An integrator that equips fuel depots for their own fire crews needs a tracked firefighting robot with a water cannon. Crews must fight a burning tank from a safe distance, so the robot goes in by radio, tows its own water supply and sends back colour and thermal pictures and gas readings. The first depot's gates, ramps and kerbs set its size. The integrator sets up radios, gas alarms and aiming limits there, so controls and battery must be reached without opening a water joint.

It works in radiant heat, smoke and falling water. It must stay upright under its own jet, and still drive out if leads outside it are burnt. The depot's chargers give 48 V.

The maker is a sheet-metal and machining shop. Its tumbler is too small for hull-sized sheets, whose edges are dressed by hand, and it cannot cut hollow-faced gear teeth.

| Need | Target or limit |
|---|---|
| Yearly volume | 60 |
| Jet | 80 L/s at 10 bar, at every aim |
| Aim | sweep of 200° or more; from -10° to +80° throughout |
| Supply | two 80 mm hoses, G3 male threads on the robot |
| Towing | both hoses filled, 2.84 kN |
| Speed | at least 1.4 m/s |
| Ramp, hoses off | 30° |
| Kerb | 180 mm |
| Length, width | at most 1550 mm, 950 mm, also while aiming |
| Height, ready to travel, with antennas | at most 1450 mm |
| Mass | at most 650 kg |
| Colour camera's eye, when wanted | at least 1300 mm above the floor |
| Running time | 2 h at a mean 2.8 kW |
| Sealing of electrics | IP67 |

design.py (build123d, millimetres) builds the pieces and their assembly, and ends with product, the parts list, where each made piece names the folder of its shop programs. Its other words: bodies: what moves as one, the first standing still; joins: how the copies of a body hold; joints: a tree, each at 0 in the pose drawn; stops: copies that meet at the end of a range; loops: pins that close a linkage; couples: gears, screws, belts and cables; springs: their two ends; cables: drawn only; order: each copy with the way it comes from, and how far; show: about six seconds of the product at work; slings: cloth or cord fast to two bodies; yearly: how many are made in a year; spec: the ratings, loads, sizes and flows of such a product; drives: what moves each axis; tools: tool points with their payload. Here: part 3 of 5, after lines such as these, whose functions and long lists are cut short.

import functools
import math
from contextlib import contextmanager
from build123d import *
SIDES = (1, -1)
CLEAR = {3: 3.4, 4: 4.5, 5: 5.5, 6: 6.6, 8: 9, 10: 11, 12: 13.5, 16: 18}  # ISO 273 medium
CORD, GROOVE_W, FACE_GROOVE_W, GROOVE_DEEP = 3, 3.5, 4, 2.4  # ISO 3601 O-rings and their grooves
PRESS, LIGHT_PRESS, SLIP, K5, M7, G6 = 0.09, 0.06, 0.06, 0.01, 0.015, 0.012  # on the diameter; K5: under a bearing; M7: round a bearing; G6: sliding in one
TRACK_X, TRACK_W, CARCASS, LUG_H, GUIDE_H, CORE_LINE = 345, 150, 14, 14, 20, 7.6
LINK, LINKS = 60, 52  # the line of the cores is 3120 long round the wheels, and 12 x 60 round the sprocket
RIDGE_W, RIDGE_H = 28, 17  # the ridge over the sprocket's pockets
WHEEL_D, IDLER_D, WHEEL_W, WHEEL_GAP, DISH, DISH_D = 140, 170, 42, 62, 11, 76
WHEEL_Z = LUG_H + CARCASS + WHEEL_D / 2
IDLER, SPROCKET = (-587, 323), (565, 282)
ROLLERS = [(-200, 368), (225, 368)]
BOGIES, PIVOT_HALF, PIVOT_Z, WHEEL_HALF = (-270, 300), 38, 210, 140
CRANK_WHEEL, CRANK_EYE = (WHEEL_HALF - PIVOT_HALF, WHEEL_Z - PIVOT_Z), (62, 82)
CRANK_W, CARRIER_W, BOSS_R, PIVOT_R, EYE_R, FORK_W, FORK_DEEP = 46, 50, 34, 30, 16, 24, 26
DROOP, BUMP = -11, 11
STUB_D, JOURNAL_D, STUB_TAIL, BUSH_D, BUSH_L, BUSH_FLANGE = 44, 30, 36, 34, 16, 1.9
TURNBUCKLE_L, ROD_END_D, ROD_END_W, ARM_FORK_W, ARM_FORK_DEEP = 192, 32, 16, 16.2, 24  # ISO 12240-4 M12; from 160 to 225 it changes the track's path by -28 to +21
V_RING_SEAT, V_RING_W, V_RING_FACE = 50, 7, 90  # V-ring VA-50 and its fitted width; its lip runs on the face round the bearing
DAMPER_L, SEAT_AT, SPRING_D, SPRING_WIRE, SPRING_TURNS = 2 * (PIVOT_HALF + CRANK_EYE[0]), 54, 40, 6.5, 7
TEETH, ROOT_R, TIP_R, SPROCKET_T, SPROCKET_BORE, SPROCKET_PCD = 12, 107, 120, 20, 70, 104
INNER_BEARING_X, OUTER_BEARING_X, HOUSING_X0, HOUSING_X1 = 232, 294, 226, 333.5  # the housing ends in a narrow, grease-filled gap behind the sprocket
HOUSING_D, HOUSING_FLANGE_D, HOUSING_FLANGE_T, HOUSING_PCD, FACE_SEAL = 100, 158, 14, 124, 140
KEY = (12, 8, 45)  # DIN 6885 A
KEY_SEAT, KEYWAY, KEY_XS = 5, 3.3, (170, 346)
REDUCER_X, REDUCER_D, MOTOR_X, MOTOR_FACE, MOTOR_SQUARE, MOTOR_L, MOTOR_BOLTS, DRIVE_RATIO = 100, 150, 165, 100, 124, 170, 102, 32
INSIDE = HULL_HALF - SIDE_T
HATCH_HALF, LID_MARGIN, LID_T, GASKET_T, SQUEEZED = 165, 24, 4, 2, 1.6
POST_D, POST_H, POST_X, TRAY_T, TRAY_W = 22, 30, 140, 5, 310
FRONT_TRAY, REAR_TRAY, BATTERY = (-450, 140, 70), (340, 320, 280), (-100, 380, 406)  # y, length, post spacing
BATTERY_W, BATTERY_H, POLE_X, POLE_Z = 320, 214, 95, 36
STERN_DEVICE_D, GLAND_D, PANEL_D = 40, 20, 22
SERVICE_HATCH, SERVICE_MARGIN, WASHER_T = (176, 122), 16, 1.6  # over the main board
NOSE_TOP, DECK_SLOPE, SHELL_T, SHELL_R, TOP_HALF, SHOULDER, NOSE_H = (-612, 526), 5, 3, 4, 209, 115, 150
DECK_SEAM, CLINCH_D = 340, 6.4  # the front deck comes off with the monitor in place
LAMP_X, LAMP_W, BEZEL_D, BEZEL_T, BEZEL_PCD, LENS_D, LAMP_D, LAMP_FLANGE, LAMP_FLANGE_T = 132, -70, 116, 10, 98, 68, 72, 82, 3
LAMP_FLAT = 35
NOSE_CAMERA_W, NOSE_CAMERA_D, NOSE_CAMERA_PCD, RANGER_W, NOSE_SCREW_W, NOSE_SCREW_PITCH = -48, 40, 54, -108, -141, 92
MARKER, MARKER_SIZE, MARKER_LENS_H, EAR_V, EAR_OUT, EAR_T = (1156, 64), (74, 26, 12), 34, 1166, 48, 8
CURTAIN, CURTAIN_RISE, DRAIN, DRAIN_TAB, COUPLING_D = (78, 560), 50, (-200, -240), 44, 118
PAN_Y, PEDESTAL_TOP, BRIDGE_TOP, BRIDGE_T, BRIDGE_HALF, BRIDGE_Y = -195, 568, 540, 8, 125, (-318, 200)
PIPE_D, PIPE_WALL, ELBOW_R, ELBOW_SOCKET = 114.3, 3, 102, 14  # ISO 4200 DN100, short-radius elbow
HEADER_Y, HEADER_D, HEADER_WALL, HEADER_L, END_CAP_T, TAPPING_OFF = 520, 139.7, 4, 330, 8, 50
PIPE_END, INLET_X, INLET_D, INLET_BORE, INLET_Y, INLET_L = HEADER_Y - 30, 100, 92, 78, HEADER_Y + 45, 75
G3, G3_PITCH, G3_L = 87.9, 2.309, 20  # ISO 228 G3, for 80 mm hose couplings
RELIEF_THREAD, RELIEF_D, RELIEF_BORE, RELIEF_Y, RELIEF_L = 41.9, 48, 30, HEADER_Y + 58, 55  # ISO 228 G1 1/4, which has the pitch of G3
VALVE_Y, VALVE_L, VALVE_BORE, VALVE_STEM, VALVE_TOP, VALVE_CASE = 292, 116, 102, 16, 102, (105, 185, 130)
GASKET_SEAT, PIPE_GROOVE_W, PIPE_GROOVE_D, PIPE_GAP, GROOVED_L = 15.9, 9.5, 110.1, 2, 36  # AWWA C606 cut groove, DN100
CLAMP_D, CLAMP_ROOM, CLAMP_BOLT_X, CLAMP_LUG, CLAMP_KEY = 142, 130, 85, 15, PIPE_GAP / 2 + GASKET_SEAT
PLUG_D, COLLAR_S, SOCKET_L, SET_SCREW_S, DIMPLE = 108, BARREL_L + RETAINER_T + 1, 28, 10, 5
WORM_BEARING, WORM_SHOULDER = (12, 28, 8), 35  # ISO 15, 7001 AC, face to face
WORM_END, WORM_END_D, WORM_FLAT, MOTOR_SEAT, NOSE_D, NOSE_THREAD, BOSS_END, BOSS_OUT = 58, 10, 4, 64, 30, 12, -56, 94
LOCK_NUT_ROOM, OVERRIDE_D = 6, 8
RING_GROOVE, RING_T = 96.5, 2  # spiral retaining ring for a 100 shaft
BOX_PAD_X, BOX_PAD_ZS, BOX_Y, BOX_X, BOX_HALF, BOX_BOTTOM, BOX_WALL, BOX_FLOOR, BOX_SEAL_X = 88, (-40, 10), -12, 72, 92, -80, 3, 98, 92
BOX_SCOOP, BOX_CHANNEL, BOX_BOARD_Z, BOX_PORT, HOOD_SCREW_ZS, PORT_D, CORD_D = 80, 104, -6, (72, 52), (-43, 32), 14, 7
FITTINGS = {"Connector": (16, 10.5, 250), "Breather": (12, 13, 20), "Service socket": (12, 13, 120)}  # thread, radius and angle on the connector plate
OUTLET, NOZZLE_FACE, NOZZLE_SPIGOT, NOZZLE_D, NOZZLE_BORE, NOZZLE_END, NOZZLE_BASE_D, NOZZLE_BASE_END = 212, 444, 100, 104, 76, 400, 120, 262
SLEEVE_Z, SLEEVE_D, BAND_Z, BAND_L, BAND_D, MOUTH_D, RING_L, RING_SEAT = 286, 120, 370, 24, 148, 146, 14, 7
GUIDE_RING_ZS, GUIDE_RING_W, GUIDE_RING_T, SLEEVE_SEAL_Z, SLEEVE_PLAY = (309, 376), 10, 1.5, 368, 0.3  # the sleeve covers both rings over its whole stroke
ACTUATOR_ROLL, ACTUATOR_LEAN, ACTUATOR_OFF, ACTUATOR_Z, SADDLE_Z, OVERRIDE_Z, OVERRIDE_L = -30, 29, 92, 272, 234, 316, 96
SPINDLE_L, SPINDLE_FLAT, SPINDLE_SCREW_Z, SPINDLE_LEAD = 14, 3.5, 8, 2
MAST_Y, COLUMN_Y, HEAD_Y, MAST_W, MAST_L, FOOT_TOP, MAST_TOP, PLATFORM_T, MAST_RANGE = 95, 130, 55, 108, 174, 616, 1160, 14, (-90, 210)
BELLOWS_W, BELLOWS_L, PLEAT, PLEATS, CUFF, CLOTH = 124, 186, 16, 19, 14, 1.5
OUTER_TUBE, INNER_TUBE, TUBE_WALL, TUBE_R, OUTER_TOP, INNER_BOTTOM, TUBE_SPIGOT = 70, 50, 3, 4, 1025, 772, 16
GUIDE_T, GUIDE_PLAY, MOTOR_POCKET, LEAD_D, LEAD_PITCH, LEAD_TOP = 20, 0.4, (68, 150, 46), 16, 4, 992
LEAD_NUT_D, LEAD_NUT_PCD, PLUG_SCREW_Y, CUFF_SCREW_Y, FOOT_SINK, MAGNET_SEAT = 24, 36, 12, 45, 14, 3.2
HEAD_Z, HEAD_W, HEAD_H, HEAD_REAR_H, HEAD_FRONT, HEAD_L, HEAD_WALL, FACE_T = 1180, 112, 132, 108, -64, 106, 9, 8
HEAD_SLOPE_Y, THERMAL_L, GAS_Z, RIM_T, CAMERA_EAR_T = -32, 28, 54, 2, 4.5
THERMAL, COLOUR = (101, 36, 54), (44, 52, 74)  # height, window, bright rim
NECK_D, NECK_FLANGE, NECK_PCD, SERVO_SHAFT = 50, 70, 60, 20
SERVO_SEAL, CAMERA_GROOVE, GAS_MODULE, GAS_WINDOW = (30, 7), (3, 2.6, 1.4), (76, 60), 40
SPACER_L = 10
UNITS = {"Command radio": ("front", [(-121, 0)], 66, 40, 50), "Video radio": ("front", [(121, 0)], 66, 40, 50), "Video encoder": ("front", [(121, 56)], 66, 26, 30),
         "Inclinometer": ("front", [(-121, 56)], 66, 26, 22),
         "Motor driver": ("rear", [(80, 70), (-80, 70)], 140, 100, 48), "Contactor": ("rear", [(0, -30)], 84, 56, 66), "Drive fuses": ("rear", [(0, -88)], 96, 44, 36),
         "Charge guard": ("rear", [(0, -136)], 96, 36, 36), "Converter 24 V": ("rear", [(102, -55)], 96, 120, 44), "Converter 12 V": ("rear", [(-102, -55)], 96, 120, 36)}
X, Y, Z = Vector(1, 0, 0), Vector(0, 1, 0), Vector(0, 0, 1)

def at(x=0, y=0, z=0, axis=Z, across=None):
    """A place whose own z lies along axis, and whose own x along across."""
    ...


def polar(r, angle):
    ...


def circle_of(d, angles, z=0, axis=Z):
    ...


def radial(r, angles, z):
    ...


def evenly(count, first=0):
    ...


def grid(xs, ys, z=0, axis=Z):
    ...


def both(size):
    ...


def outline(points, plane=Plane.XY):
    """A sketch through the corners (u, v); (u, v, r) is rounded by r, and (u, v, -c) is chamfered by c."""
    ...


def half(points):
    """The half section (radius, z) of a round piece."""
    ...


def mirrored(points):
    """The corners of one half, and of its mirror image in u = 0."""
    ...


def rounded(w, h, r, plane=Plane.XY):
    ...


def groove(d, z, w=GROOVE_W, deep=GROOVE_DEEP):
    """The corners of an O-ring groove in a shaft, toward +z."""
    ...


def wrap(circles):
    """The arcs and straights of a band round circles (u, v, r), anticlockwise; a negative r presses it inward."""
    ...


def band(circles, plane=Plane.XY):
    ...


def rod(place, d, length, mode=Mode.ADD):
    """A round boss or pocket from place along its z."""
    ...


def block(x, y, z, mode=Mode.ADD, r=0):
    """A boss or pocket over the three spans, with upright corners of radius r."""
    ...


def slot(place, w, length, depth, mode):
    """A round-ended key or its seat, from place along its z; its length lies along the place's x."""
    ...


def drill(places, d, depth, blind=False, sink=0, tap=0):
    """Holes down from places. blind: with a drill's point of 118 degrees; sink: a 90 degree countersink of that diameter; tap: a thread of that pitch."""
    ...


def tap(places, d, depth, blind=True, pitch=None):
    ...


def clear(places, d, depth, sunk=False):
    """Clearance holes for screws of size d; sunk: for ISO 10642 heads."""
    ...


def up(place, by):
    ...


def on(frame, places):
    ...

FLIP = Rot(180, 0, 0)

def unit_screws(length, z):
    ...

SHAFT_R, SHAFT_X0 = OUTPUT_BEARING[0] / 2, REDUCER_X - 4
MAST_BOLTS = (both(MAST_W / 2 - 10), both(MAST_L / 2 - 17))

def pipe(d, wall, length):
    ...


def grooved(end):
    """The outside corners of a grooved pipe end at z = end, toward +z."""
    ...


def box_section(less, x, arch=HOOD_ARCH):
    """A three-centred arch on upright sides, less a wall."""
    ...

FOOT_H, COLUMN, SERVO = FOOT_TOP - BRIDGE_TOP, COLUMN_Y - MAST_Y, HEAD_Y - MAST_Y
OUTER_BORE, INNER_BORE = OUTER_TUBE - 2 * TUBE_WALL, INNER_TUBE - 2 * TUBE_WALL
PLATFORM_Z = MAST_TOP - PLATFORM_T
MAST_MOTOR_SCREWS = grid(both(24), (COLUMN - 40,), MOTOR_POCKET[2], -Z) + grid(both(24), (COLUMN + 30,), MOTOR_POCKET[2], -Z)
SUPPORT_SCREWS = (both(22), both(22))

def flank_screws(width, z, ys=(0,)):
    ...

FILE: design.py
def make_mast_foot():
    with BuildPart() as foot:
        extrude(rounded(MAST_W, MAST_L, 6), FOOT_H)
        extrude(rounded(OUTER_BORE - 0.2, OUTER_BORE - 0.2, 3, Plane((0, COLUMN, FOOT_H))), TUBE_SPIGOT)
        extrude(rounded(*MOTOR_POCKET[:2], 9), MOTOR_POCKET[2], mode=Mode.SUBTRACT)
        drill([at(0, COLUMN, FOOT_H + TUBE_SPIGOT)], 14, FOOT_H + TUBE_SPIGOT - MOTOR_POCKET[2])
        drill([at(0, -55, FOOT_H)], 20, FOOT_H - MOTOR_POCKET[2])
        drill([at(MAST_W / 2, -55, 18, X)], 20, (MAST_W - MOTOR_POCKET[0]) / 2)
        for p in grid(*MAST_BOLTS, FOOT_H):
            rod(p * FLIP, 12, FOOT_SINK, Mode.SUBTRACT)
        clear(grid(*MAST_BOLTS, FOOT_H - FOOT_SINK), 6, FOOT_H - FOOT_SINK)
        tap(MAST_MOTOR_SCREWS, 4, 9)
        tap(on(Pos(0, COLUMN), grid(*SUPPORT_SCREWS, FOOT_H + TUBE_SPIGOT)), 4, 10)
        tap(on(Pos(0, COLUMN), flank_screws(OUTER_BORE - 0.2, FOOT_H + TUBE_SPIGOT / 2, both(PLUG_SCREW_Y))), 5, 11)
        tap(flank_screws(MAST_W, FOOT_H - CUFF / 2, both(CUFF_SCREW_Y)), 4, 10)
    return foot.part


def mast_tube(size, length, foot_screw, ys):
    with BuildPart() as tube:
        extrude(rounded(size, size, TUBE_R), length)
        extrude(rounded(size - 2 * TUBE_WALL, size - 2 * TUBE_WALL, TUBE_R - TUBE_WALL), length, mode=Mode.SUBTRACT)
        clear(flank_screws(size, TUBE_SPIGOT / 2, ys), foot_screw, TUBE_WALL)
        clear(flank_screws(size, length - TUBE_SPIGOT / 2), 4, TUBE_WALL)
    return tube.part


def make_outer_tube():
    return mast_tube(OUTER_TUBE, OUTER_TOP - FOOT_TOP, 5, both(PLUG_SCREW_Y))


def make_inner_tube():
    return mast_tube(INNER_TUBE, PLATFORM_Z - INNER_BOTTOM, 4, (0,))


def make_top_guide():
    with BuildPart() as guide:
        extrude(rounded(OUTER_TUBE, OUTER_TUBE, TUBE_R), GUIDE_T / 2)
        extrude(rounded(OUTER_BORE - 0.2, OUTER_BORE - 0.2, 3), -TUBE_SPIGOT)
        extrude(rounded(INNER_TUBE + GUIDE_PLAY, INNER_TUBE + GUIDE_PLAY, TUBE_R + 0.3), GUIDE_T, both=True, mode=Mode.SUBTRACT)
        drill(flank_screws(OUTER_BORE - 0.2, -TUBE_SPIGOT / 2), 5, (OUTER_BORE - INNER_TUBE) / 2)
    return guide.part


MAGNET = at(0, -(OUTER_BORE - GUIDE_PLAY) / 2, -GUIDE_T / 2, -Y)

def make_nut_guide():
    with BuildPart() as guide:
        extrude(rounded(OUTER_BORE - GUIDE_PLAY, OUTER_BORE - GUIDE_PLAY, 3), -GUIDE_T)
        extrude(rounded(INNER_BORE - 0.2, INNER_BORE - 0.2, 3), TUBE_SPIGOT)
        drill([at(z=TUBE_SPIGOT)], LEAD_NUT_D + 0.2, GUIDE_T + TUBE_SPIGOT)
        tap(circle_of(LEAD_NUT_PCD, evenly(4, 45), -GUIDE_T, -Z), 4, 11)
        tap(flank_screws(INNER_BORE - 0.2, TUBE_SPIGOT / 2), 4, (INNER_BORE - LEAD_NUT_D) / 2, blind=False)
        rod(MAGNET * FLIP, 5.9, MAGNET_SEAT, Mode.SUBTRACT)
        rod(MAGNET * FLIP, 5.7, MAGNET_SEAT + 0.8, Mode.SUBTRACT)
    return guide.part


def make_tube_plug():
    with BuildPart() as plug:
        extrude(rounded(INNER_BORE - 0.2, INNER_BORE - 0.2, 3), -TUBE_SPIGOT)
        tap(grid((0,), both(PLUG_SCREW_Y)), 6, TUBE_SPIGOT, blind=False)
        tap(flank_screws(INNER_BORE - 0.2, -TUBE_SPIGOT / 2), 4, 9)
    return plug.part


SERVO_SCREWS = grid(both(19), (SERVO - 19, SERVO + 19), PLATFORM_T)


def make_platform():
    with BuildPart() as plate:
        extrude(rounded(MAST_W, MAST_L, 6), PLATFORM_T)
        drill([at(0, SERVO, PLATFORM_T)], SERVO_SHAFT + 1, PLATFORM_T)
        revolve(half([(0, PLATFORM_T - SERVO_SEAL[1]), (SERVO_SEAL[0] / 2, PLATFORM_T - SERVO_SEAL[1]), (SERVO_SEAL[0] / 2, PLATFORM_T - 0.5), (SERVO_SEAL[0] / 2 + 0.5, PLATFORM_T), (0, PLATFORM_T)]).moved(Pos(0, SERVO)),
                Axis((0, SERVO, 0), Z), mode=Mode.SUBTRACT)  # seat of the shaft seal
        clear(SERVO_SCREWS, 4, PLATFORM_T, sunk=True)
        clear(on(Pos(0, COLUMN), grid((0,), both(PLUG_SCREW_Y), PLATFORM_T)), 6, PLATFORM_T, sunk=True)
        tap(flank_screws(MAST_W, CUFF / 2, both(CUFF_SCREW_Y)), 4, 10)
    return plate.part


NECK_L = HEAD_Z - MAST_TOP - 1


def make_neck():
    with BuildPart() as neck:
        revolve(half([(SERVO_SHAFT / 2, -NECK_L, -0.5), (NECK_D / 2, -NECK_L, -1), (NECK_D / 2, -4), (NECK_FLANGE / 2, -4, -0.5), (NECK_FLANGE / 2, 0), (SERVO_SHAFT / 2, 0, -0.5)]), Axis.Z)
        clear(circle_of(NECK_PCD, evenly(4, 45)), 4, 4)
        tap(radial(NECK_D / 2, (90,), -12), 6, (NECK_D - SERVO_SHAFT) / 2, blind=False)
    return neck.part


FACE = at(0, HEAD_FRONT + FACE_T, 0, -Y)  # the head's mouth; its y is up
FACE_SCREWS = grid(both(HEAD_W / 2 - HEAD_WALL / 2), [18 + 24 * k for k in range(5)])
HEAD_BACK = HEAD_FRONT + FACE_T + HEAD_L
GAS_SCREWS = [at(x, HEAD_BACK, GAS_Z, Y) for x in both(30)]


def head_outline():
    return outline(mirrored([(HEAD_W / 2, 0, 6), (HEAD_W / 2, HEAD_H, 14)]))


def head_room(height):
    room = HEAD_W / 2 - HEAD_WALL
    return outline(mirrored([(room, HEAD_WALL, 11), (room, height - HEAD_WALL, 11)]))


def make_head_case():
    with BuildPart() as case:
        extrude(FACE * head_outline(), -HEAD_L)
        extrude(outline([(HEAD_SLOPE_Y, HEAD_H), (HEAD_BACK, HEAD_REAR_H), (HEAD_BACK, HEAD_H)], Plane.YZ), HEAD_W, both=True, mode=Mode.SUBTRACT)
        extrude(FACE * head_room(HEAD_REAR_H), FACE_T - HEAD_L, mode=Mode.SUBTRACT)
        extrude(FACE * head_room(HEAD_H), -THERMAL_L - 2, mode=Mode.SUBTRACT)
        tap(on(FACE, FACE_SCREWS), 3, 8)
        tap(circle_of(NECK_PCD, evenly(4, 45), 0, -Z), 4, HEAD_WALL, blind=False)
        drill([at(axis=-Z)], PORT_D, HEAD_WALL)
        clear(GAS_SCREWS, 4, FACE_T)
        drill([at(x, HEAD_BACK, GAS_Z + z, Y) for x in (-12, 0, 12) for z in (-12, 0, 12)], 5, FACE_T)  # gas and sound inlets
    return case.part


def make_face_gasket():
    with BuildPart() as frame:
        extrude(head_outline(), GASKET_T)
        extrude(head_room(HEAD_H), GASKET_T, mode=Mode.SUBTRACT)
        clear(on(Pos(0, 0, GASKET_T), FACE_SCREWS), 3, GASKET_T)
    return frame.part


def make_gas_gasket():  # the inlets open only on the module's membrane
    with BuildPart() as frame:
        extrude(rounded(*GAS_MODULE, 5), GASKET_T)
        extrude(rounded(GAS_WINDOW, GAS_WINDOW, 5), GASKET_T, mode=Mode.SUBTRACT)
        clear(grid([p.position.X for p in GAS_SCREWS], (0,), GASKET_T), 4, GASKET_T)
    return frame.part


def camera_screws(height, window, z):
    return grid(both(window / 2 + 8), (height,), z, -Z)


def make_face_plate():
    with BuildPart() as plate:
        extrude(head_outline(), FACE_T)
        chamfer(plate.edges().group_by(Axis.Z)[-1], 1)
        for height, window, _ in (THERMAL, COLOUR):
            drill([at(0, height, 0, -Z)], window + 0.2, FACE_T, sink=window + 2.2)
            tap(camera_screws(height, window, 0), 3, 4.5)
        clear(on(Pos(0, 0, FACE_T), FACE_SCREWS), 3, FACE_T)
    return plate.part


def make_face_rim():
    with BuildPart() as rim:
        with BuildSketch() as eight:
            for height, _, outside in (THERMAL, COLOUR):
                with Locations((0, height)):
                    Circle(outside / 2)
            fillet([v for v in eight.vertices() if COLOUR[0] + 1 < v.Y < THERMAL[0] - 1], 2)
        extrude(amount=RIM_T)
        for height, window, _ in (THERMAL, COLOUR):
            drill([at(0, height, RIM_T)], window, RIM_T)
    return rim.part


# ---------------------------------------------------------------- bought: standard parts

HEX = {3: 2.5, 4: 3, 5: 4, 6: 5, 8: 6, 10: 8, 12: 10, 16: 14}  # key sizes of ISO 4762
CAP_HEAD = {3: 5.5, 4: 7, 5: 8.5, 6: 10, 8: 13, 10: 16, 12: 18, 16: 24}
BUTTON_HEAD = {3: 5.7, 4: 7.6, 5: 9.5, 6: 10.5, 10: 17.5}


def hexagon(flats, z):
    return outline([polar(flats / math.sqrt(3), a) for a in evenly(6)], Plane.XY.offset(z))


def turned(points):
    with BuildPart() as piece:
        revolve(half(points), Axis.Z)
    return piece.part


def ring(bore, d, z0, z1):
    return turned([(bore / 2, z0), (d / 2, z0), (d / 2, z1), (bore / 2, z1)])


def make_screw(standard, d, length):
    if standard == "ISO4762":
        head = [(d / 2, 0), (CAP_HEAD[d] / 2, 0), (CAP_HEAD[d] / 2, d, -0.1 * d), (0, d)]
    elif standard == "ISO7380":
        head = [(d / 2, 0), (BUTTON_HEAD[d] / 2, 0), (BUTTON_HEAD[d] / 2, 0.2 * d), (0.45 * d, 0.55 * d), (0, 0.55 * d)]
    elif standard == "ISO10642":
        head = [(d / 2, -0.62 * d), (1.12 * d, 0), (0, 0)]
    else:
        head = [(d / 2, 0), (0, 0)]
    with BuildPart() as screw:
        revolve(half([(0, -length), (d / 2, -length, -min(0.12 * d, 0.6)), *head]), Axis.Z)
        extrude(hexagon(HEX[d] if standard == "ISO4762" else 0.55 * d, head[-1][1]), -0.4 * d, mode=Mode.SUBTRACT)
    return screw.part


def make_nut(d, flats, height, collar=0):
    with BuildPart() as nut:
        extrude(hexagon(flats, 0), height)
        if collar:
            rod(at(z=height), 0.9 * flats, collar)
        rod(at(), d, height + collar, Mode.SUBTRACT)
    return nut.part


def make_spacer():
    return ring(3.2, 6, 0, SPACER_L)


def race(size):
    return size[0] + 0.32 * (size[1] - size[0])


def make_inner_ring(size):
    return ring(size[0], race(size), 0, size[2])


def make_outer_ring(size):
    bore, d, w = size
    balls, land = race(size) / 2 + 0.02, (d + bore - race(size)) / 2
    return turned([(balls, 0.3), (land, 0.3), (land, 0), (d / 2, 0), (d / 2, w), (land, w), (land, w - 0.3), (balls, w - 0.3)])


def make_o_ring(bore, cord=CORD):
    with BuildPart() as seal:
        Torus((bore + cord) / 2, cord / 2)
    return seal.part


def make_box_seal():
    path = box_section(BOX_WALL + GROOVE_DEEP / 2, BOX_SEAL_X + FACE_GROOVE_W / 2).outer_wire()
    with BuildPart() as seal:
        sweep(Face(Wire.make_circle(CORD / 2, Plane(path.position_at(0), z_dir=path.tangent_at(0)))), path)
    return seal.part


def make_lip_seal(shaft, d, w):
    return turned([(shaft / 2, 0), (d / 2, 0), (d / 2, w), (shaft / 2 + 3, w), (shaft / 2, 3)])


def make_v_ring():
    r = V_RING_SEAT / 2
    return turned([(r - 0.7, 0), (r + 5, 0), (r + 5, -3.3), (r + 1.5, -3.3), (r + 6.5, 0.6 - V_RING_W), (r + 6, -V_RING_W - 0.2), (r - 0.7, -4.3)])


def make_guide_ring():  # a strip from the coil, with a gap at its ends
    floor = NOZZLE_D - 2 * (GUIDE_RING_T - 0.1)
    with BuildPart() as guide:
        add(ring(floor, floor + 2 * GUIDE_RING_T, 0.15, GUIDE_RING_W - 0.15))
        block((-NOZZLE_D, 0), both(1.5), (0, GUIDE_RING_W), Mode.SUBTRACT)
    return guide.part


def make_nipple():  # DIN 71412 A
    with BuildPart() as nipple:
        revolve(half([(0, -5.5), (3, -5.5, -0.5), (3, 3), (2.2, 4), (2.2, 5.5), (3.25, 7), (2.2, 9.5), (0, 9.5)]), Axis.Z)
        extrude(hexagon(7, 0), 3)
    return nipple.part


def make_retaining_ring():
    with BuildPart() as clip:
        add(ring(RING_GROOVE, PLUG_D - 2, -RING_T, 0))
        block((0, PLUG_D), both(2), both(RING_T), Mode.SUBTRACT)
    return clip.part


def make_key(size):
    with BuildPart() as key:
        slot(at(), size[0], size[2], size[1], Mode.ADD)
    return key.part


def make_bush():
    return turned([(JOURNAL_D / 2, -BUSH_L), (BUSH_D / 2, -BUSH_L, -0.5), (BUSH_D / 2, 0), (STUB_D / 2 - 1, 0), (STUB_D / 2 - 1, BUSH_FLANGE), (JOURNAL_D / 2, BUSH_FLANGE)])


def make_magnet():
    return turned([(0, 0), (3, 0), (3, 3), (0, 3)])


def make_gland():
    with BuildPart() as gland:
        revolve(half([(6, -10), (GLAND_D / 2, -10), (GLAND_D / 2, 13, 4), (6, 13)]), Axis.Z)
        extrude(hexagon(24, 0), 4)
        rod(at(), 12, 4, Mode.SUBTRACT)
    return gland.part


def grommet(spots, d):
    with BuildPart() as plug:
        revolve(half([(0, -7), (PORT_D / 2 + 0.5, -7), (PORT_D / 2 + 0.5, 0), (9, 0), (9, 2, 1), (0, 2)]), Axis.Z)
        drill([at(*p, 2) for p in spots], d, 9)
    return plug.part


def make_grommet():
    return grommet([(0, 0)], CORD_D)


HEAD_LEADS = {a: polar(3.5, a) for a in evenly(3, 90)}


def make_head_grommet():
    return grommet(HEAD_LEADS.values(), 3)


def make_sealing_washer(d, outside):
    return ring(d + 0.4, outside, 0, WASHER_T)


def make_clinch_nut():
    return turned([(2.5, -0.9), (CLINCH_D / 2, -0.9), (CLINCH_D / 2, 0), (4.35, 0), (4.35, 2), (2.5, 2)])


def make_ring_pin():  # slotted, 3.3 across when free
    with BuildPart() as pin:
        revolve(half([(1, 0), (1.6, 0, -0.3), (1.6, 10, -0.3), (1, 10)]), Axis.Z)
        block((0, 2), both(0.25), (0, 10), Mode.SUBTRACT)
    return pin.part


def make_pin(d, length):
    return turned([(0, 0), (d / 2, 0, -0.3), (d / 2, length, -0.3), (0, length)])


def make_insert():
    return ring(4, 5, -6, 0)


def make_weld_elbow():
    with BuildPart() as elbow:
        revolve(pipe(PIPE_D, PIPE_WALL, 0), Axis((0, ELBOW_R, 0), X), 90)
    return elbow.part


def make_hose_coupling():
    r, length = COUPLING_D / 2, 700 - INLET_Y - INLET_L + G3_L
    with BuildPart() as coupling:
        revolve(half([(G3 / 2, 0), (r - 8, 0, -2), (r - 8, 40), (r, 40, -2), (r, length - 10, -2), (r - 12, length - 10), (r - 12, length - 22), (INLET_BORE / 2, length - 22), (INLET_BORE / 2, G3_L), (G3 / 2, G3_L)]), Axis.Z)
        for x in both(r - 7):
            block((x - 4, x + 4), both(14), (length - 10, length), r=2)
    return coupling.part


def make_valve_body():
    """With its actuator on the stem's flange."""
    deep, high, wide = VALVE_CASE
    end = [(CLAMP_ROOM / 2, 24, -3), (PIPE_D / 2, 24), *grooved(VALVE_L / 2), (0, VALVE_L / 2)]
    with BuildPart() as body:
        extrude(rounded(high, wide, 20, Plane(at(VALVE_TOP, high / 2 - 60, 0, X))), deep)
        fillet(body.edges().group_by(Axis.X)[-1], 8)
        revolve(half([*((p[0], -p[1], *p[2:]) for p in end[::-1]), *end]), Axis.Z)
        rod(at(-76, axis=X), 36, VALVE_TOP + 76)
        extrude(rounded(70, 70, 10, Plane.YZ.offset(VALVE_TOP)), -12)  # ISO 5211 F07
        rod(at(z=-VALVE_L / 2), VALVE_BORE, VALVE_L, Mode.SUBTRACT)
        rod(at(-68, axis=X), VALVE_STEM + SLIP, VALVE_TOP + 98, Mode.SUBTRACT)
    return body.part


def make_valve_disc():
    r = VALVE_BORE / 2 - 0.1
    with BuildPart() as disc:
        revolve(half([(0, -10), (20, -10), (r, -1.5), (r, 1.5), (20, 10), (0, 10)]).rotate(Axis.Z, 90), Axis.Z)
        rod(at(-67.9, axis=X), VALVE_STEM, VALVE_TOP + 97.8)
    return disc.part


def make_pipe_clamp():
    """One half of a rigid coupling, whose two keys lie in the pipes' grooves."""
    flank = [(CLAMP_ROOM / 2, CLAMP_KEY), (PIPE_GROOVE_D / 2, CLAMP_KEY), (PIPE_GROOVE_D / 2, CLAMP_KEY + 8), (CLAMP_D / 2, CLAMP_KEY + 8, -7)]
    with BuildPart() as shell:
        revolve(half([*((p[0], -p[1], *p[2:]) for p in flank[::-1]), *flank]), Axis.Z, 180)
        for s in SIDES:
            block((s * (CLAMP_ROOM / 2 + 1), s * (CLAMP_BOLT_X + 11)), (0, CLAMP_LUG), both(14))
        block(both(CLAMP_D), both(0.5), both(CLAMP_D), Mode.SUBTRACT)
        clear([at(x, CLAMP_LUG, 0, Y) for x in both(CLAMP_BOLT_X)], 10, CLAMP_LUG)
    return shell.part


def make_pipe_gasket():
    return ring(PIPE_D - 1.6, CLAMP_ROOM + 1.6, -CLAMP_KEY, CLAMP_KEY)


def make_relief_valve():  # drawn shut; it blows off through four holes, without thrust
    with BuildPart() as valve:
        revolve(half([(0, 0), (25, 0), (25, 86, -3), (0, 86)]), Axis.Z)
        extrude(hexagon(55, 0), G3_L)
        rod(at(), RELIEF_THREAD, G3_L, Mode.SUBTRACT)
        rod(at(z=G3_L), RELIEF_BORE, 8, Mode.SUBTRACT)
        rod(at(z=56), 42, 26, Mode.SUBTRACT)
        drill(radial(25, evenly(4, 45), 71), 18, 8)
    return valve.part


# ---------------------------------------------------------------- bought: tracks, dampers and drives

TRACK_WHEELS = [(*SPROCKET, ROOT_R), *((*p, WHEEL_D / 2) for p in ROLLERS[::-1]), (*IDLER, IDLER_D / 2), (BOGIES[0] - WHEEL_HALF, WHEEL_Z, WHEEL_D / 2), (BOGIES[1] + WHEEL_HALF, WHEEL_Z, WHEEL_D / 2)]
LUG = [(15, -9), (27, -9), (28, -23), (42, -23), (45, -9), (74, -5), (74, 19), (44, 15), (15, 15)]  # across, along


def make_track():
    grown = lambda by: [(u, v, r + by) for u, v, r in TRACK_WHEELS]
    edges = wrap(grown(CORE_LINE))
    length, start = sum(e.length for e in edges), edges[0].position_at(0) - Vector(*SPROCKET)

    def link(k):
        """The place of core k on the running face: x across the track, y along it, z outward."""
        run = (k * LINK - math.atan2(start.Y, start.X) * (ROOT_R + CORE_LINE)) % length
        for edge in edges:
            if run <= edge.length:
                spot, out = edge.position_at(run / edge.length), edge.tangent_at(run / edge.length).cross(Z)
                return at(*(spot - out * CORE_LINE), out, -Z)
            run -= edge.length

    def tapered(points, z0, z1, centre, shrink):
        top = [(centre[0] + (u - centre[0]) * shrink[0], centre[1] + (v - centre[1]) * shrink[1]) for u, v in points]
        return Solid.make_loft([outline(points, Plane.XY.offset(z0)).outer_wire(), outline(top, Plane.XY.offset(z1)).outer_wire()], ruled=True)

    lugs = [tapered([(s * u, -v) for u, v in LUG], CARCASS - 5, CARCASS + LUG_H, (s * 60, 0), (0.9, 0.68)) for s in SIDES]
    guides = [tapered([(s * 12.5, -15), (s * 28, -15), (s * 28, 15), (s * 12.5, 15)], 3, -GUIDE_H, (s * 17, 0), (0.6, 0.5)) for s in SIDES]
    pocket = Solid.extrude(rounded(SPROCKET_T + 3, 35, 0, Plane.XY.offset(-4)), Z * (TIP_R - ROOT_R + 4.5))
    with BuildPart() as track:
        extrude(band(grown(CARCASS)), TRACK_W / 2, both=True)
        extrude(band(grown(RIDGE_H)), RIDGE_W / 2, both=True)
        extrude(band(grown(0)), TRACK_W / 2, both=True, mode=Mode.SUBTRACT)
        add([link(k) * pocket for k in range(LINKS)], mode=Mode.SUBTRACT, clean=False)
        add([link(k + shift) * piece for k in range(LINKS) for piece, shift in ((lugs[0], 0.25), (lugs[1], 0.75), (guides[0], 0.5), (guides[1], 0.5))], clean=False)
        add(Solid.make_box(2000, 10, 2 * TRACK_W, Plane((-1000, -10, -TRACK_W))), mode=Mode.SUBTRACT, clean=False)  # the lugs give where they meet the floor
    return track.part


def damper_travel(angle):
    """How far a damper shortens when one of its cranks turns."""
    eye = (Rot(0, 0, angle) * Pos(*CRANK_EYE)).position
    return DAMPER_L - math.dist((PIVOT_HALF + eye.X, eye.Y), (-DAMPER_L / 2, CRANK_EYE[1]))


DAMPER_MOUTH, DAMPER_RANGE = 112, [damper_travel(DROOP), 2 * damper_travel(BUMP)]  # drawn right out, it still holds its spring 2 mm short of free


def damper_eye(z):
    rod(at(-11, 0, z, X), 22, 22)
    rod(at(-11, 0, z, X), 14.06, 22, Mode.SUBTRACT)


def make_damper_sleeve():
    return ring(10.1, 14, -FORK_W / 2, FORK_W / 2)


def make_damper_body():
    with BuildPart() as body:
        revolve(half([(0, 8), (6, 8), (6, SEAT_AT - 18), (15, SEAT_AT - 12), (15, SEAT_AT - 7), (24, SEAT_AT - 4), (24, SEAT_AT), (15, SEAT_AT), (15, DAMPER_MOUTH, -1), (6.05, DAMPER_MOUTH), (6.05, DAMPER_MOUTH - 8),
                      (12.05, DAMPER_MOUTH - 8), (12.05, SEAT_AT - 9), (0, SEAT_AT - 9)]), Axis.Z)
        damper_eye(0)
    return body.part


def make_damper_rod():
    piston, collar, seat = DAMPER_MOUTH - 8 + DAMPER_RANGE[0], DAMPER_MOUTH + DAMPER_RANGE[1], DAMPER_L - SEAT_AT
    with BuildPart() as plunger:
        revolve(half([(0, piston - 8), (12, piston - 8), (12, piston), (6, piston), (6, collar), (13, collar), (13, seat), (24, seat), (24, seat + 4), (6, seat + 9), (6, DAMPER_L - 8), (0, DAMPER_L - 8)]), Axis.Z)
        damper_eye(DAMPER_L)
    return plunger.part


def make_damper_spring():
    length = DAMPER_L - 2 * SEAT_AT
    path = Edge.make_helix(length / SPRING_TURNS, length, SPRING_D / 2, center=(0, 0, SEAT_AT))
    with BuildPart() as spring:
        add(Solid.sweep(Face(Wire.make_circle(SPRING_WIRE / 2, Plane(path.position_at(0), z_dir=path.tangent_at(0)))), Wire([path]), is_frenet=True))
        block(both(SPRING_D), both(SPRING_D), (SEAT_AT, SEAT_AT + length), Mode.INTERSECT)
    return spring.part


def make_buffer():
    return ring(JOURNAL_D, STUB_D, 0, CARRIER_W)


def make_turnbuckle():
    """Two rod ends, left- and right-handed, with their lock nuts in a hexagonal sleeve."""
    along = at(axis=X)
    with BuildPart() as link:
        rod(up(along, 10), 12, TURNBUCKLE_L - 20)
        for start, length in ((42, 6), (49, TURNBUCKLE_L - 98), (TURNBUCKLE_L - 48, 6)):
            extrude(along * hexagon(19, start), length, dir=X)
        for x in (0, TURNBUCKLE_L):
            rod(at(x, 0, 1.5 - ROD_END_W / 2), ROD_END_D, ROD_END_W - 3)
            rod(at(x, 0, -ROD_END_W / 2), 17, ROD_END_W)
            drill([at(x, 0, ROD_END_W / 2)], 12.05, ROD_END_W)
    return link.part


# Motors, reducers and the mast's lead screw
MOTOR = at(-MOTOR_FACE, 0, MOTOR_X, -X, Z)  # the reducer's input face
MOTOR_SCREWS = (both(MOTOR_BOLTS / 2), both(MOTOR_BOLTS / 2))
BRAKE_L, ENCODER_L = 45, 22


def make_reducer_case():
    with BuildPart() as case:
        revolve(half([(0, REDUCER_X), (REDUCER_D / 2, REDUCER_X, -5), (REDUCER_D / 2, INSIDE), (0, INSIDE)]), Axis.Z)
        extrude(rounded(MOTOR_SQUARE, MOTOR_SQUARE, 10, Plane(MOTOR)), -14)
        rod(MOTOR * FLIP, 96, 60)
        revolve(half([(0, REDUCER_X), (27.6, REDUCER_X), (27.6, REDUCER_X + 10), (67, REDUCER_X + 10), (67, INSIDE - 26), (27.6, INSIDE - 26), (27.6, HOUSING_X0 - 1), (HOUSING_D / 2 + 0.05, HOUSING_X0 - 1),
                      (HOUSING_D / 2 + 0.05, INSIDE), (0, INSIDE)]), Axis.Z, mode=Mode.SUBTRACT)
        rod(MOTOR * FLIP, 36.1, 34.1, Mode.SUBTRACT)
        rod(MOTOR * FLIP, 28.2, 45, Mode.SUBTRACT)
        rod(MOTOR * FLIP, 80.05, 4, Mode.SUBTRACT)
        drill(circle_of(HOUSING_PCD, evenly(6), INSIDE), 10, 21)
        drill(on(MOTOR, grid(*MOTOR_SCREWS)), 8, 14)
    return case.part


def make_reducer_wheel():
    with BuildPart() as hollow:
        revolve(half([(SHAFT_R, SHAFT_X0), (27.5, SHAFT_X0), (27.5, MOTOR_X - 30), (62, MOTOR_X - 30), (62, MOTOR_X - 15), (27.5, MOTOR_X - 15), (27.5, INNER_BEARING_X - 4), (25, INNER_BEARING_X), (SHAFT_R, INNER_BEARING_X)]), Axis.Z)
        block((0, SHAFT_R + KEYWAY), both(KEY[0] / 2), (SHAFT_X0, INNER_BEARING_X), Mode.SUBTRACT)
    return hollow.part


def flat_shaft(d, flat, z0, z1, mode=Mode.ADD, play=0):
    """A shaft end with one flat toward +x, or the hole that takes it."""
    with BuildSketch(Plane.XY.offset(z0)) as section:
        Circle(d / 2 + play)
        with Locations((flat + play + d / 2, 0)):
            Rectangle(d, 2 * d, mode=Mode.SUBTRACT)
    extrude(section.sketch, z1 - z0, mode=mode)


def make_reducer_pinion():
    with BuildPart() as pinion:
        revolve(half([(0, -62), (14, -62), (14, -34), (18, -34), (18, -4.1), (0, -4.1)]), Axis.Z)
        flat_shaft(19, 7.5, -30.1, 0, Mode.SUBTRACT, 0.02)
    return pinion.part


def make_motor_stator():
    with BuildPart() as case:
        extrude(rounded(MOTOR_SQUARE, MOTOR_SQUARE, 10), 12)
        rod(at(z=-3), 80, 3)
        revolve(half([(0, 12), (52, 12), *(p for z in range(24, MOTOR_L - 20, 22) for p in ((52, z), (58, z), (58, z + 12), (52, z + 12))), (52, MOTOR_L), (0, MOTOR_L)]), Axis.Z)
        block(both(22), (50, 74), (60, 120), r=4)
        rod(at(z=16), 67, MOTOR_L - 30, Mode.SUBTRACT)
        drill([at(z=MOTOR_L)], 20.1, MOTOR_L + 3)
        clear(grid(*MOTOR_SCREWS, 12), 8, 12)
    return case.part


def make_motor_rotor():
    with BuildPart() as rotor:
        revolve(half([(0, -4), (10, -4), (10, 16.2), (33, 16.2), (33, MOTOR_L - 14.2), (10, MOTOR_L - 14.2), (10, MOTOR_L + BRAKE_L + 10), (0, MOTOR_L + BRAKE_L + 10)]), Axis.Z)
        flat_shaft(19, 7.5, -30, -4)
    return rotor.part


def make_motor_brake():
    return turned([(10.05, MOTOR_L), (54, MOTOR_L), (54, MOTOR_L + 10), (50, MOTOR_L + 10), (50, MOTOR_L + 14), (54, MOTOR_L + 14), (54, MOTOR_L + BRAKE_L, -3), (10.05, MOTOR_L + BRAKE_L)])


def make_motor_encoder():
    z = MOTOR_L + BRAKE_L
    return turned([(10.05, z), (29, z), (29, z + ENCODER_L, -2), (0, z + ENCODER_L), (0, z + 11), (10.05, z + 11)])


MOTOR_NOSE, PAN_MOTOR_L, TILT_MOTOR_L = WORM_SHOULDER + WORM_BEARING[2] - MOTOR_SEAT, 52, 92


def gearmotor(body, flats):
    """A planetary gearmotor with spanner flats. Its threaded nose is screwed in until the worm's bearings have no play, and is then locked by a nut."""
    land, end = WORM_BEARING[1] / 2 - 0.1, body[-1][1]
    with BuildPart() as case:
        revolve(half([(11.8, MOTOR_NOSE), (land, MOTOR_NOSE), (land, -NOSE_THREAD + 1), (NOSE_D / 2, -NOSE_THREAD + 1), (NOSE_D / 2, LOCK_NUT_ROOM), *body,
                      (OVERRIDE_D / 2 + 0.05, end), (OVERRIDE_D / 2 + 0.05, 12), (10.05, 12), (10.05, MOTOR_NOSE + 2), (11.8, MOTOR_NOSE + 2)]), Axis.Z)
        for s in SIDES:
            block((s * flats / 2, s * flats), both(flats), (LOCK_NUT_ROOM, LOCK_NUT_ROOM + 8), Mode.SUBTRACT)
    return case.part


def make_pan_motor():
    return gearmotor([(27, LOCK_NUT_ROOM, -1), (27, 42, -2), (17, 42), (17, PAN_MOTOR_L, -2)], 50)


def make_tilt_motor():
    return gearmotor([(20, LOCK_NUT_ROOM), (20, LOCK_NUT_ROOM + 8), (23, LOCK_NUT_ROOM + 8, -1), (23, 40), (24, 40), (24, TILT_MOTOR_L, -2)], 36)


def motor_output(length):
    """The hub that takes the worm's end, and a shaft through the motor for turning it by hand."""
    rod(at(z=WORM_END - 11 - MOTOR_SEAT), 20, MOTOR_SEAT - WORM_END + 22.8)
    rod(at(), OVERRIDE_D, length)
    flat_shaft(WORM_END_D, WORM_FLAT, MOTOR_NOSE, WORM_END + 0.1 - MOTOR_SEAT, Mode.SUBTRACT, 0.03)


def make_pan_motor_output():
    with BuildPart() as shaft:
        motor_output(PAN_MOTOR_L + 0.5)
        extrude(hexagon(OVERRIDE_D, PAN_MOTOR_L + 0.5), 5)
    return shaft.part


def make_tilt_motor_output():
    with BuildPart() as shaft:
        motor_output(TILT_MOTOR_L + 5)
        revolve(half([(0, TILT_MOTOR_L + 5), (18, TILT_MOTOR_L + 5, -1), (18, TILT_MOTOR_L + 16, -2), (0, TILT_MOTOR_L + 16)]), Axis.Z)
    return shaft.part


GEAR_CASE = Pos(ACTUATOR_OFF, 0) * Rot(0, 0, ACTUATOR_LEAN)
OVERRIDE = GEAR_CASE * at(0, 24, OVERRIDE_Z, Y)
ROD_EYE_Z, ROD_EYE_L = BAND_Z + BAND_L / 2, 33


def spindle_section(play, z0, z1):
    r = OVERRIDE_D / 2 - 0.03 + play
    return [(0, z0), (r, z0), (r, -7 - play), (r + 1.5, -7 - play), (r + 1.5, play - 3), (r, play - 3), (r, z1), (0, z1)]


def make_actuator_spindle():
    with BuildPart() as spindle:
        revolve(half(spindle_section(0, -15, SPINDLE_L)), Axis.Z)
        block((SPINDLE_FLAT, OVERRIDE_D), both(OVERRIDE_D), (2, SPINDLE_L), Mode.SUBTRACT)
    return spindle.part


def make_actuator_case():
    x, z, r = ACTUATOR_OFF, ACTUATOR_Z, NOZZLE_BASE_D / 2
    with BuildPart() as case:
        revolve(half([(r, SADDLE_Z - 8), (r + 6, SADDLE_Z - 8), (r + 6, z + 14), (r, z + 14)]).rotate(Axis.Z, -45), Axis.Z, 90)
        add(GEAR_CASE * turned([(0, z - 22), (30, z - 22, 10), (30, z + 26, 3), (22, z + 26), (22, z + 33), (17, z + 34), (17, z + 73, -2), (0, z + 73)]))
        add(GEAR_CASE * at(6, 0, z, Y) * turned([(0, 0), (15, 0), (15, 36), (26, 38), (26, 48), (24, 48), (24, 96), (25.5, 96), (25.5, 110, 5), (0, 110)]))
        rod(OVERRIDE * FLIP, 17, 15)
        drill([at(x, 0, z + 73)], 16.1, 70)
        add(OVERRIDE * turned(spindle_section(0.05, -17, 1)), mode=Mode.SUBTRACT)
        clear(radial(r + 6, both(36), SADDLE_Z), 5, 6)
    return case.part


def make_actuator_rod():
    with BuildPart() as plunger:
        rod(at(ACTUATOR_OFF, 0, ACTUATOR_Z + 26), 16, ROD_EYE_Z - ACTUATOR_Z - 33)
        rod(at(BAND_D / 2, 0, ROD_EYE_Z, X), 24, ROD_EYE_L)
        drill([at(BAND_D / 2 + ROD_EYE_L, 0, ROD_EYE_Z, X)], 8.1, ROD_EYE_L)
    return plunger.part


MAST_MOTOR_Z = MOTOR_POCKET[2]
SUPPORT_Z, SUPPORT_T = FOOT_H + TUBE_SPIGOT, 8


def make_mast_motor():
    top = MAST_MOTOR_Z
    with BuildPart() as case:
        block(both(30), (COLUMN - 46, COLUMN + 36), (top - 4, top), r=5)
        block(both(19), (COLUMN - 30, COLUMN + 22), (top - 40, top - 4), r=6)
        rod(at(0, COLUMN - 30, top - 22, -Y), 34, 52)
        rod(at(0, COLUMN, top - 28), 18.1, 28, Mode.SUBTRACT)
        clear([p * Pos(0, 0, 4) for p in MAST_MOTOR_SCREWS], 4, 4)
    return case.part


def make_mast_motor_output():
    with BuildPart() as hub:
        rod(at(z=MAST_MOTOR_Z - 27.8), 18, 27.3)
        flat_shaft(10, 4, MAST_MOTOR_Z - 21, MAST_MOTOR_Z, Mode.SUBTRACT, 0.03)
    return hub.part


def make_lead_screw():
    """With a stop collar at each end of the nut's travel."""
    low, high = INNER_BOTTOM - BRIDGE_TOP - GUIDE_T - 5 + MAST_RANGE[0], INNER_BOTTOM - BRIDGE_TOP + MAST_RANGE[1]
    with BuildPart() as screw:
        revolve(half([(0, MAST_MOTOR_Z + 1), (6, MAST_MOTOR_Z + 1), (6, SUPPORT_Z + 2.1), (10, SUPPORT_Z + 2.1), (10, SUPPORT_Z + 5.9), (LEAD_D / 2, SUPPORT_Z + 5.9), (LEAD_D / 2, low - 8), (11, low - 8), (11, low),
                      (LEAD_D / 2, low), (LEAD_D / 2, high), (11, high), (11, LEAD_TOP - BRIDGE_TOP, -1), (0, LEAD_TOP - BRIDGE_TOP)]), Axis.Z)
        flat_shaft(10, 4, MAST_MOTOR_Z - 20, MAST_MOTOR_Z + 1)
    return screw.part


def make_screw_support():
    with BuildPart() as support:
        extrude(rounded(54, 54, 5), SUPPORT_T)
        revolve(half([(0, 0), (6.05, 0), (6.05, 2), (10.05, 2), (10.05, 6), (8.05, 6), (8.05, SUPPORT_T), (0, SUPPORT_T)]), Axis.Z, mode=Mode.SUBTRACT)
        clear(grid(*SUPPORT_SCREWS, SUPPORT_T), 4, SUPPORT_T)
    return support.part


def make_lead_nut():
    with BuildPart() as nut:
        revolve(half([(LEAD_D / 2 + 0.05, -5), (23, -5), (23, 0), (LEAD_NUT_D / 2, 0), (LEAD_NUT_D / 2, GUIDE_T), (LEAD_D / 2 + 0.05, GUIDE_T)]), Axis.Z)
        clear(circle_of(LEAD_NUT_PCD, evenly(4, 45)), 4, 5)
    return nut.part

def make_servo_case():
    with BuildPart() as case:
        extrude(rounded(48, 48, 5), -52)
        revolve(half([(0, 0), (10.05, 0), (10.05, -20), (14.05, -20), (14.05, -40), (6, -40), (6, -52), (0, -52)]), Axis.Z, mode=Mode.SUBTRACT)
        drill(grid(both(19), both(19)), 4, 9)
    return case.part


def make_servo_output():
    top = HEAD_Z - PLATFORM_Z - 1
    return turned([(6, -39.9), (14, -39.9), (14, -20.1), (SERVO_SHAFT / 2 - 0.02, -20.1), (SERVO_SHAFT / 2 - 0.02, top, -0.5), (6, top)])


def make_reed_switch():
    with BuildPart() as switch:
        extrude(rounded(14, 28, 2), 6)
    return switch.part


def make_bellows():  # sharp folds and square corners
    cuff, first, last = (MAST_W / 2 + CLOTH, MAST_L / 2 + CLOTH), FOOT_TOP + 1, PLATFORM_Z - 1
    ridge, valley, step = (BELLOWS_W / 2, BELLOWS_L / 2), (BELLOWS_W / 2 - PLEAT, BELLOWS_L / 2 - PLEAT), (last - first - 12) / (2 * PLEATS - 2)
    rows = [(FOOT_TOP - CUFF, cuff), (first, cuff), *((first + 6 + k * step, valley if k % 2 else ridge) for k in range(2 * PLEATS - 1)), (last, cuff), (MAST_TOP, cuff)]
    with BuildPart() as bellows:
        for less, mode in ((0, Mode.ADD), (CLOTH, Mode.SUBTRACT)):
            loft([rounded(2 * (w - less), 2 * (l - less), 0, Plane.XY.offset(z)) for z, (w, l) in rows], ruled=True, mode=mode)
        for z in (FOOT_TOP - CUFF / 2, PLATFORM_Z + CUFF / 2):
            clear(flank_screws(2 * cuff[0], z, both(CUFF_SCREW_Y)), 4, CLOTH)
    return bellows.part


# ---------------------------------------------------------------- bought: electrics, lamps and sensors


def make_battery():
    _, length, spacing = BATTERY
    with BuildPart() as pack:
        block(both(BATTERY_W / 2), both(length / 2), (0, BATTERY_H), r=8)
        block(both(BATTERY_W / 2 - 40), (-spacing / 2 - 12, 0), (0, BATTERY_H), r=8)  # forward between the screws of the front feet
        block(both(BATTERY_W / 2), both(spacing / 2 + 12), (0, 4), r=8)
        block(both(BATTERY_W / 2 - 4), both(length / 2 - 10), (-24, 0), r=8)
        for x in both(POLE_X):  # keyed, touch-proof plugs, low down, where they come out of the hull first
            rod(at(x, length / 2, POLE_Z, Y), 26, 22)
        for y in both(90):  # handles of webbing, which lie flat
            block(both(65), (y - 10, y + 10), (BATTERY_H, BATTERY_H + 3), r=8)
        clear(grid(both(POST_X), both(spacing / 2), 4), 8, 4)
    return pack.part


def make_unit(name):
    """A cased electric unit with a foot at each end, cooling ribs and a socket."""
    _, _, length, width, height = UNITS[name]
    with BuildPart() as unit:
        extrude(rounded(length, width, 3), 3)
        extrude(rounded(length - 22, width, 3), height - 5)
        for k in range(int(width // 12) - 1):
            block(both(length / 2 - 15), (12 * k - width / 2 + 4, 12 * k - width / 2 + 7), (height - 5, height))
        block(both(length / 2 - 18), (width / 2 - 12, width / 2 - 2), (height - 5, height))
        clear(unit_screws(length, 3), 4, 3)
    return unit.part


def panel_device(d, grip, front):
    """A device that stands in a panel's hole on a threaded neck."""
    return turned([(0, -grip - 16), (d / 2 - 2, -grip - 16), (d / 2 - 2, -grip), (d / 2, -grip), (d / 2, 0), *front])


def make_isolator():
    with BuildPart() as switch:
        add(panel_device(STERN_DEVICE_D, 22, [(30, 0), (30, 12, -2), (0, 12)]))
        block(both(26), both(6), (12, 32), r=4)
    return switch.part


def make_charging_socket():
    return panel_device(STERN_DEVICE_D, 22, [(27, 0), (27, 6), (23, 6), (23, 26, -2), (0, 26)])


def make_fuse_holder():
    with BuildPart() as holder:
        add(panel_device(STERN_DEVICE_D, 22, [(0, 0)]))
        extrude(rounded(64, 46, 8), 14)
        extrude(rounded(60, 42, 6), 32)
    return holder.part


def make_vent():
    return panel_device(STERN_DEVICE_D, 12, [(26, 0), (26, 6), (22, 6), (22, 9), (26, 9), (26, 15, 3), (0, 15)])


def make_pressure_sensor():
    with BuildPart() as sensor:
        revolve(half([(0, -10), (5, -10, -0.6), (5, 0), (8, 0), (8, 36, -1), (5, 36), (5, 44), (0, 44)]), Axis.Z)
        extrude(hexagon(17, 0), 7)
    return sensor.part


def make_stop_button():
    return panel_device(PANEL_D, 14, [(15, 0), (15, 8), (9, 8), (9, 16), (20, 16), (20, 26, 6), (0, 28)])


def fitting(name, front):
    """What screws into the connector plate."""
    r = FITTINGS[name][0] / 2
    return turned([(0, -12), (r - 2, -12), (r - 2, -8), (r, -8), (r, 0), *front])


def make_connector():
    """With the plug of the feed in it."""
    return fitting("Connector", [(11, 0), (11, 3), (8, 3), (8, 6), (10, 6), (10, 16, -1), (7, 16), (5.5, 26), (0, 26)])


def make_breather():
    return fitting("Breather", [(8, 0), (8, 4), (6, 4), (6, 6), (8, 6), (8, 11, 2), (0, 11)])


def make_service_socket():
    """With its cap on."""
    return fitting("Service socket", [(8, 0), (8, 3), (6, 3), (6, 6), (7.5, 6), (7.5, 17, -1), (0, 17)])


def make_cord_socket():
    """With the plug of the coiled cord in it."""
    return turned([(0, -14), (7, -14), (7, -9), (PANEL_D / 2, -9), (PANEL_D / 2, 0), (15, 0), (15, 3), (13, 3), (13, 11, -1.5), (8, 11), (7, 16), (0, 16)])


def make_ranger():
    return panel_device(PANEL_D, 12, [(16, 0), (16, 3, -1), (11, 3), (11, 1), (0, 1)])


def make_ranger_face():
    return turned([(0, 1), (11, 1), (11, 2.5), (0, 2.5)])


def make_marker_lamp():
    with BuildPart() as lamp:
        add(panel_device(GLAND_D, 11, [(0, 0)]))
        extrude(rounded(*MARKER_SIZE[:2], 8), MARKER_SIZE[2])
    return lamp.part


def make_marker_lens():
    """It stands out from the flank, so the lamp is seen from ahead and from behind."""
    length, width, base = MARKER_SIZE
    with BuildPart() as lens:
        extrude(rounded(length - 2, width - 2, 7, Plane.XY.offset(base)), MARKER_LENS_H, taper=2)
        fillet(lens.edges().group_by(Axis.Z)[-1], 4)
    return lens.part


CURTAIN_PORT_Z = -18


def make_curtain_nozzle():
    """A bulkhead tee for two hoses, with a head that looks forward and up."""
    head = at(0, 0, 13, (0, *polar(1, 180 - CURTAIN_RISE)))
    with BuildPart() as nozzle:
        revolve(half([(0, -25), (10, -25), (10, -12), (PANEL_D / 2, -12), (PANEL_D / 2, 0), (15, 0), (15, 5), (10, 5), (10, 22, 5), (0, 22)]), Axis.Z)
        rod(head, 15, 22)
        rod(at(-PANEL_D / 2, 0, CURTAIN_PORT_Z, X), 10, PANEL_D, Mode.SUBTRACT)
        rod(at(z=CURTAIN_PORT_Z), 8, 16 - CURTAIN_PORT_Z, Mode.SUBTRACT)
        rod(head, 3.5, 22, Mode.SUBTRACT)
    return nozzle.part


CURTAIN_OUTLETS = [at(0, 32, z, Y) for z in (33, 13)]


def make_curtain_valve():
    """An angle valve: its two outlets look forward, along the hoses' way."""
    with BuildPart() as valve:
        revolve(half([(0, -END_CAP_T), (GLAND_D / 2, -END_CAP_T), (GLAND_D / 2, 0), (17, 0), (17, 46, -2), (0, 46)]), Axis.Z)
        rod(at(0, 0, 23, X), 30, 58)
        for outlet in CURTAIN_OUTLETS:
            rod(outlet * FLIP, 17, 32)
            rod(outlet * FLIP, 10, 32, Mode.SUBTRACT)
        rod(at(z=-END_CAP_T), 12, 40 + END_CAP_T, Mode.SUBTRACT)
    return valve.part


def make_drain_elbow():
    with BuildPart() as elbow:
        revolve(half([(0, -END_CAP_T), (GLAND_D / 2, -END_CAP_T), (GLAND_D / 2, 0), (13, 0), (13, 28, -2), (0, 28)]), Axis.Z)
        rod(at(z=17, axis=-Y), 16, 26)
        rod(at(z=-END_CAP_T), 10, END_CAP_T + 22, Mode.SUBTRACT)
        rod(at(z=17, axis=-Y), 9, 26, Mode.SUBTRACT)
    return elbow.part


def make_drain_cock():
    with BuildPart() as cock:
        add(panel_device(PANEL_D, 13, [(14, 0), (14, 22, -2), (0, 22)]))
        rod(at(z=12, axis=-Y), 8, 22)
        block(both(20), (-25, -20), (7, 17), r=2)
        drill([at(z=22)], 9, 5, blind=True)
    return cock.part


def whip(height, coils):
    rod_ = [p for z, length in coils for p in ((2, z), (5.5, z + 2), (5.5, z + length), (2, z + length + 2))]
    return panel_device(GLAND_D, 11, [(15, 0), (15, 4, -1), (5, 6), (2.5, 16), *rod_, (1.5, height, 1), (0, height)])


def make_command_antenna():
    return whip(700, [(270, 38)])


def make_video_antenna():
    return whip(520, [(105, 42), (318, 32)])


LAMP_CUPS = [(0, 0), *(polar(21, a) for a in evenly(6, 30))]


def make_lamp_body():
    with BuildPart() as body:
        revolve(half([(0, -48), (24, -48), *(p for z in (-42, -32, -22) for p in ((24, z), (LAMP_D / 2, z), (LAMP_D / 2, z + 4), (24, z + 4))), (24, -14), (LAMP_D / 2, -14), (LAMP_D / 2, 0), (LAMP_FLANGE / 2, 0),
                      (LAMP_FLANGE / 2, LAMP_FLANGE_T), (LENS_D / 2, LAMP_FLANGE_T), (LENS_D / 2, -8), (0, -8)]), Axis.Z)
        block((LAMP_FLAT, LAMP_D), both(LAMP_D), (-48, 0), Mode.SUBTRACT)
    return body.part


def make_lamp_reflector():
    with BuildPart() as reflector:
        rod(at(z=-8), LENS_D, 12)
        add([Pos(*p) * turned([(0, -4), (3, -4), (8, -1), (10, 4), (0, 4)]) for p in LAMP_CUPS], mode=Mode.SUBTRACT)
    return reflector.part


def make_lamp_lens():
    return turned([(0, 4), (LENS_D / 2, 4), (LENS_D / 2, 7, 1), (0, 7)])


def camera(window, nose, length, screws, flange_t, sealed=False):
    """A camera whose nose stands in a window, with a lens in it and two or four ears behind the panel."""
    with BuildPart() as case:
        revolve(half([(0, -length), (window / 2, -length, -2), *groove(window, *CAMERA_GROOVE) * sealed, (window / 2, nose), (window / 4 + 1, nose), (window / 4 - 2, nose - 3), (0, nose - 1)]), Axis.Z)
        for p in screws:
            extrude(band([(0, 0, window / 3), (p.position.X, p.position.Y, 5.5)]), -flange_t)
        drill([at(p.position.X, p.position.Y) for p in screws], 4 if len(screws) == 4 else CLEAR[3], flange_t)
    return case.part


def make_nose_camera():
    return camera(NOSE_CAMERA_D, SHELL_T + 1, 48, circle_of(NOSE_CAMERA_PCD, evenly(4)), 7)


def make_thermal_camera():
    return camera(THERMAL[1], FACE_T, THERMAL_L, camera_screws(0, THERMAL[1], 0), CAMERA_EAR_T, sealed=True)


def make_colour_camera():
    return camera(COLOUR[1], FACE_T, 62, camera_screws(0, COLOUR[1], 0), CAMERA_EAR_T, sealed=True)


def make_led(d):
    return turned([(0, 0), (d / 2, 0), (d / 2, 2, 1.5), (0, 2)])


def make_gas_module():
    with BuildPart() as module:
        extrude(rounded(*GAS_MODULE, 5), -26)
        drill(grid(both(30), (0,)), 4, 10)
        drill(grid((-12, 0, 12), (-12, 0, 12)), 7, 2)
    return module.part


# ---------------------------------------------------------------- where each copy goes, in the order of assembly

PLACES, FASTENERS, BODIES, JOINS, STEPS = {}, {}, {"hull": []}, [], [[]]
JOINTS, STOPS, LOOPS, COUPLES, SPRINGS, DRIVES = [], [], [], [], [], []
STUB_AT, AXLES, FAR_BEARINGS, ROLLING = {}, {}, {}, []
SCREW_NAMES = {"ISO4762": "Cap screw", "ISO7380": "Button screw", "ISO10642": "Sunk screw", "ISO4026": "Set screw"}
CAP, BUTTON, SUNK, GRUB = SCREW_NAMES


def numbers(vector):
    return [round(v, 4) + 0.0 for v in vector]


def own_z(place):
    return numbers(Plane(place).z_dir)


def copy_of(piece, place, body):
    PLACES.setdefault(piece, []).append(place)
    BODIES.setdefault(body, []).append(f"{piece}-{len(PLACES[piece])}")
    return BODIES[body][-1]


def put(piece, places, travel, body="hull", way=None, **how):
    """Puts copies on along their own z (from behind, if travel is negative) or along way, one step for each direction."""
    places, steps = places if isinstance(places, list) else [places], {}
    copies = [copy_of(piece, place, body) for place in places]
    for name, place in zip(copies, places):
        steps.setdefault(tuple(numbers(Vector(way or own_z(place)) * math.copysign(1, travel))), []).append(name)
    STEPS[-1] += [{"put": names, **({} if "path" in how or "in_place" in how else {"from": list(toward), "travel": abs(travel)}), **how} for toward, names in steps.items()]
    return copies if len(copies) > 1 else copies[0]


def put_unit(parts, way, travel, **how):
    """Puts on the parts (piece, place, body) of one bought unit."""
    copies = [copy_of(*part) for part in parts]
    STEPS[-1].append({"put": copies, **(how or {"from": numbers(way), "travel": travel})})
    return copies


@contextmanager
def aside(group, way, travel, **how):
    """What is put on inside this is built on the bench, and then goes in as one."""
    STEPS.append([])
    yield
    steps = STEPS.pop()
    steps[0] = {"put": steps[0]["put"]}
    STEPS[-1] += [{"group": group, "steps": steps}, {"put": ["@" + group], **({} if "path" in how else {"from": numbers(way), "travel": travel}), **how}]


def screws(standard, d, length, places, body="hull", travel=None, grade=""):
    size = f"M{d}x{length}"
    FASTENERS[f"{SCREW_NAMES[standard]} {size}"] = f"{standard} {size} {grade}".strip()
    return put(f"{SCREW_NAMES[standard]} {size}", places, travel or length + 2, body)


def join(kind, first, *others):
    JOINS.extend([first, other, kind] for some in others for other in (some if isinstance(some, list) else [some]))
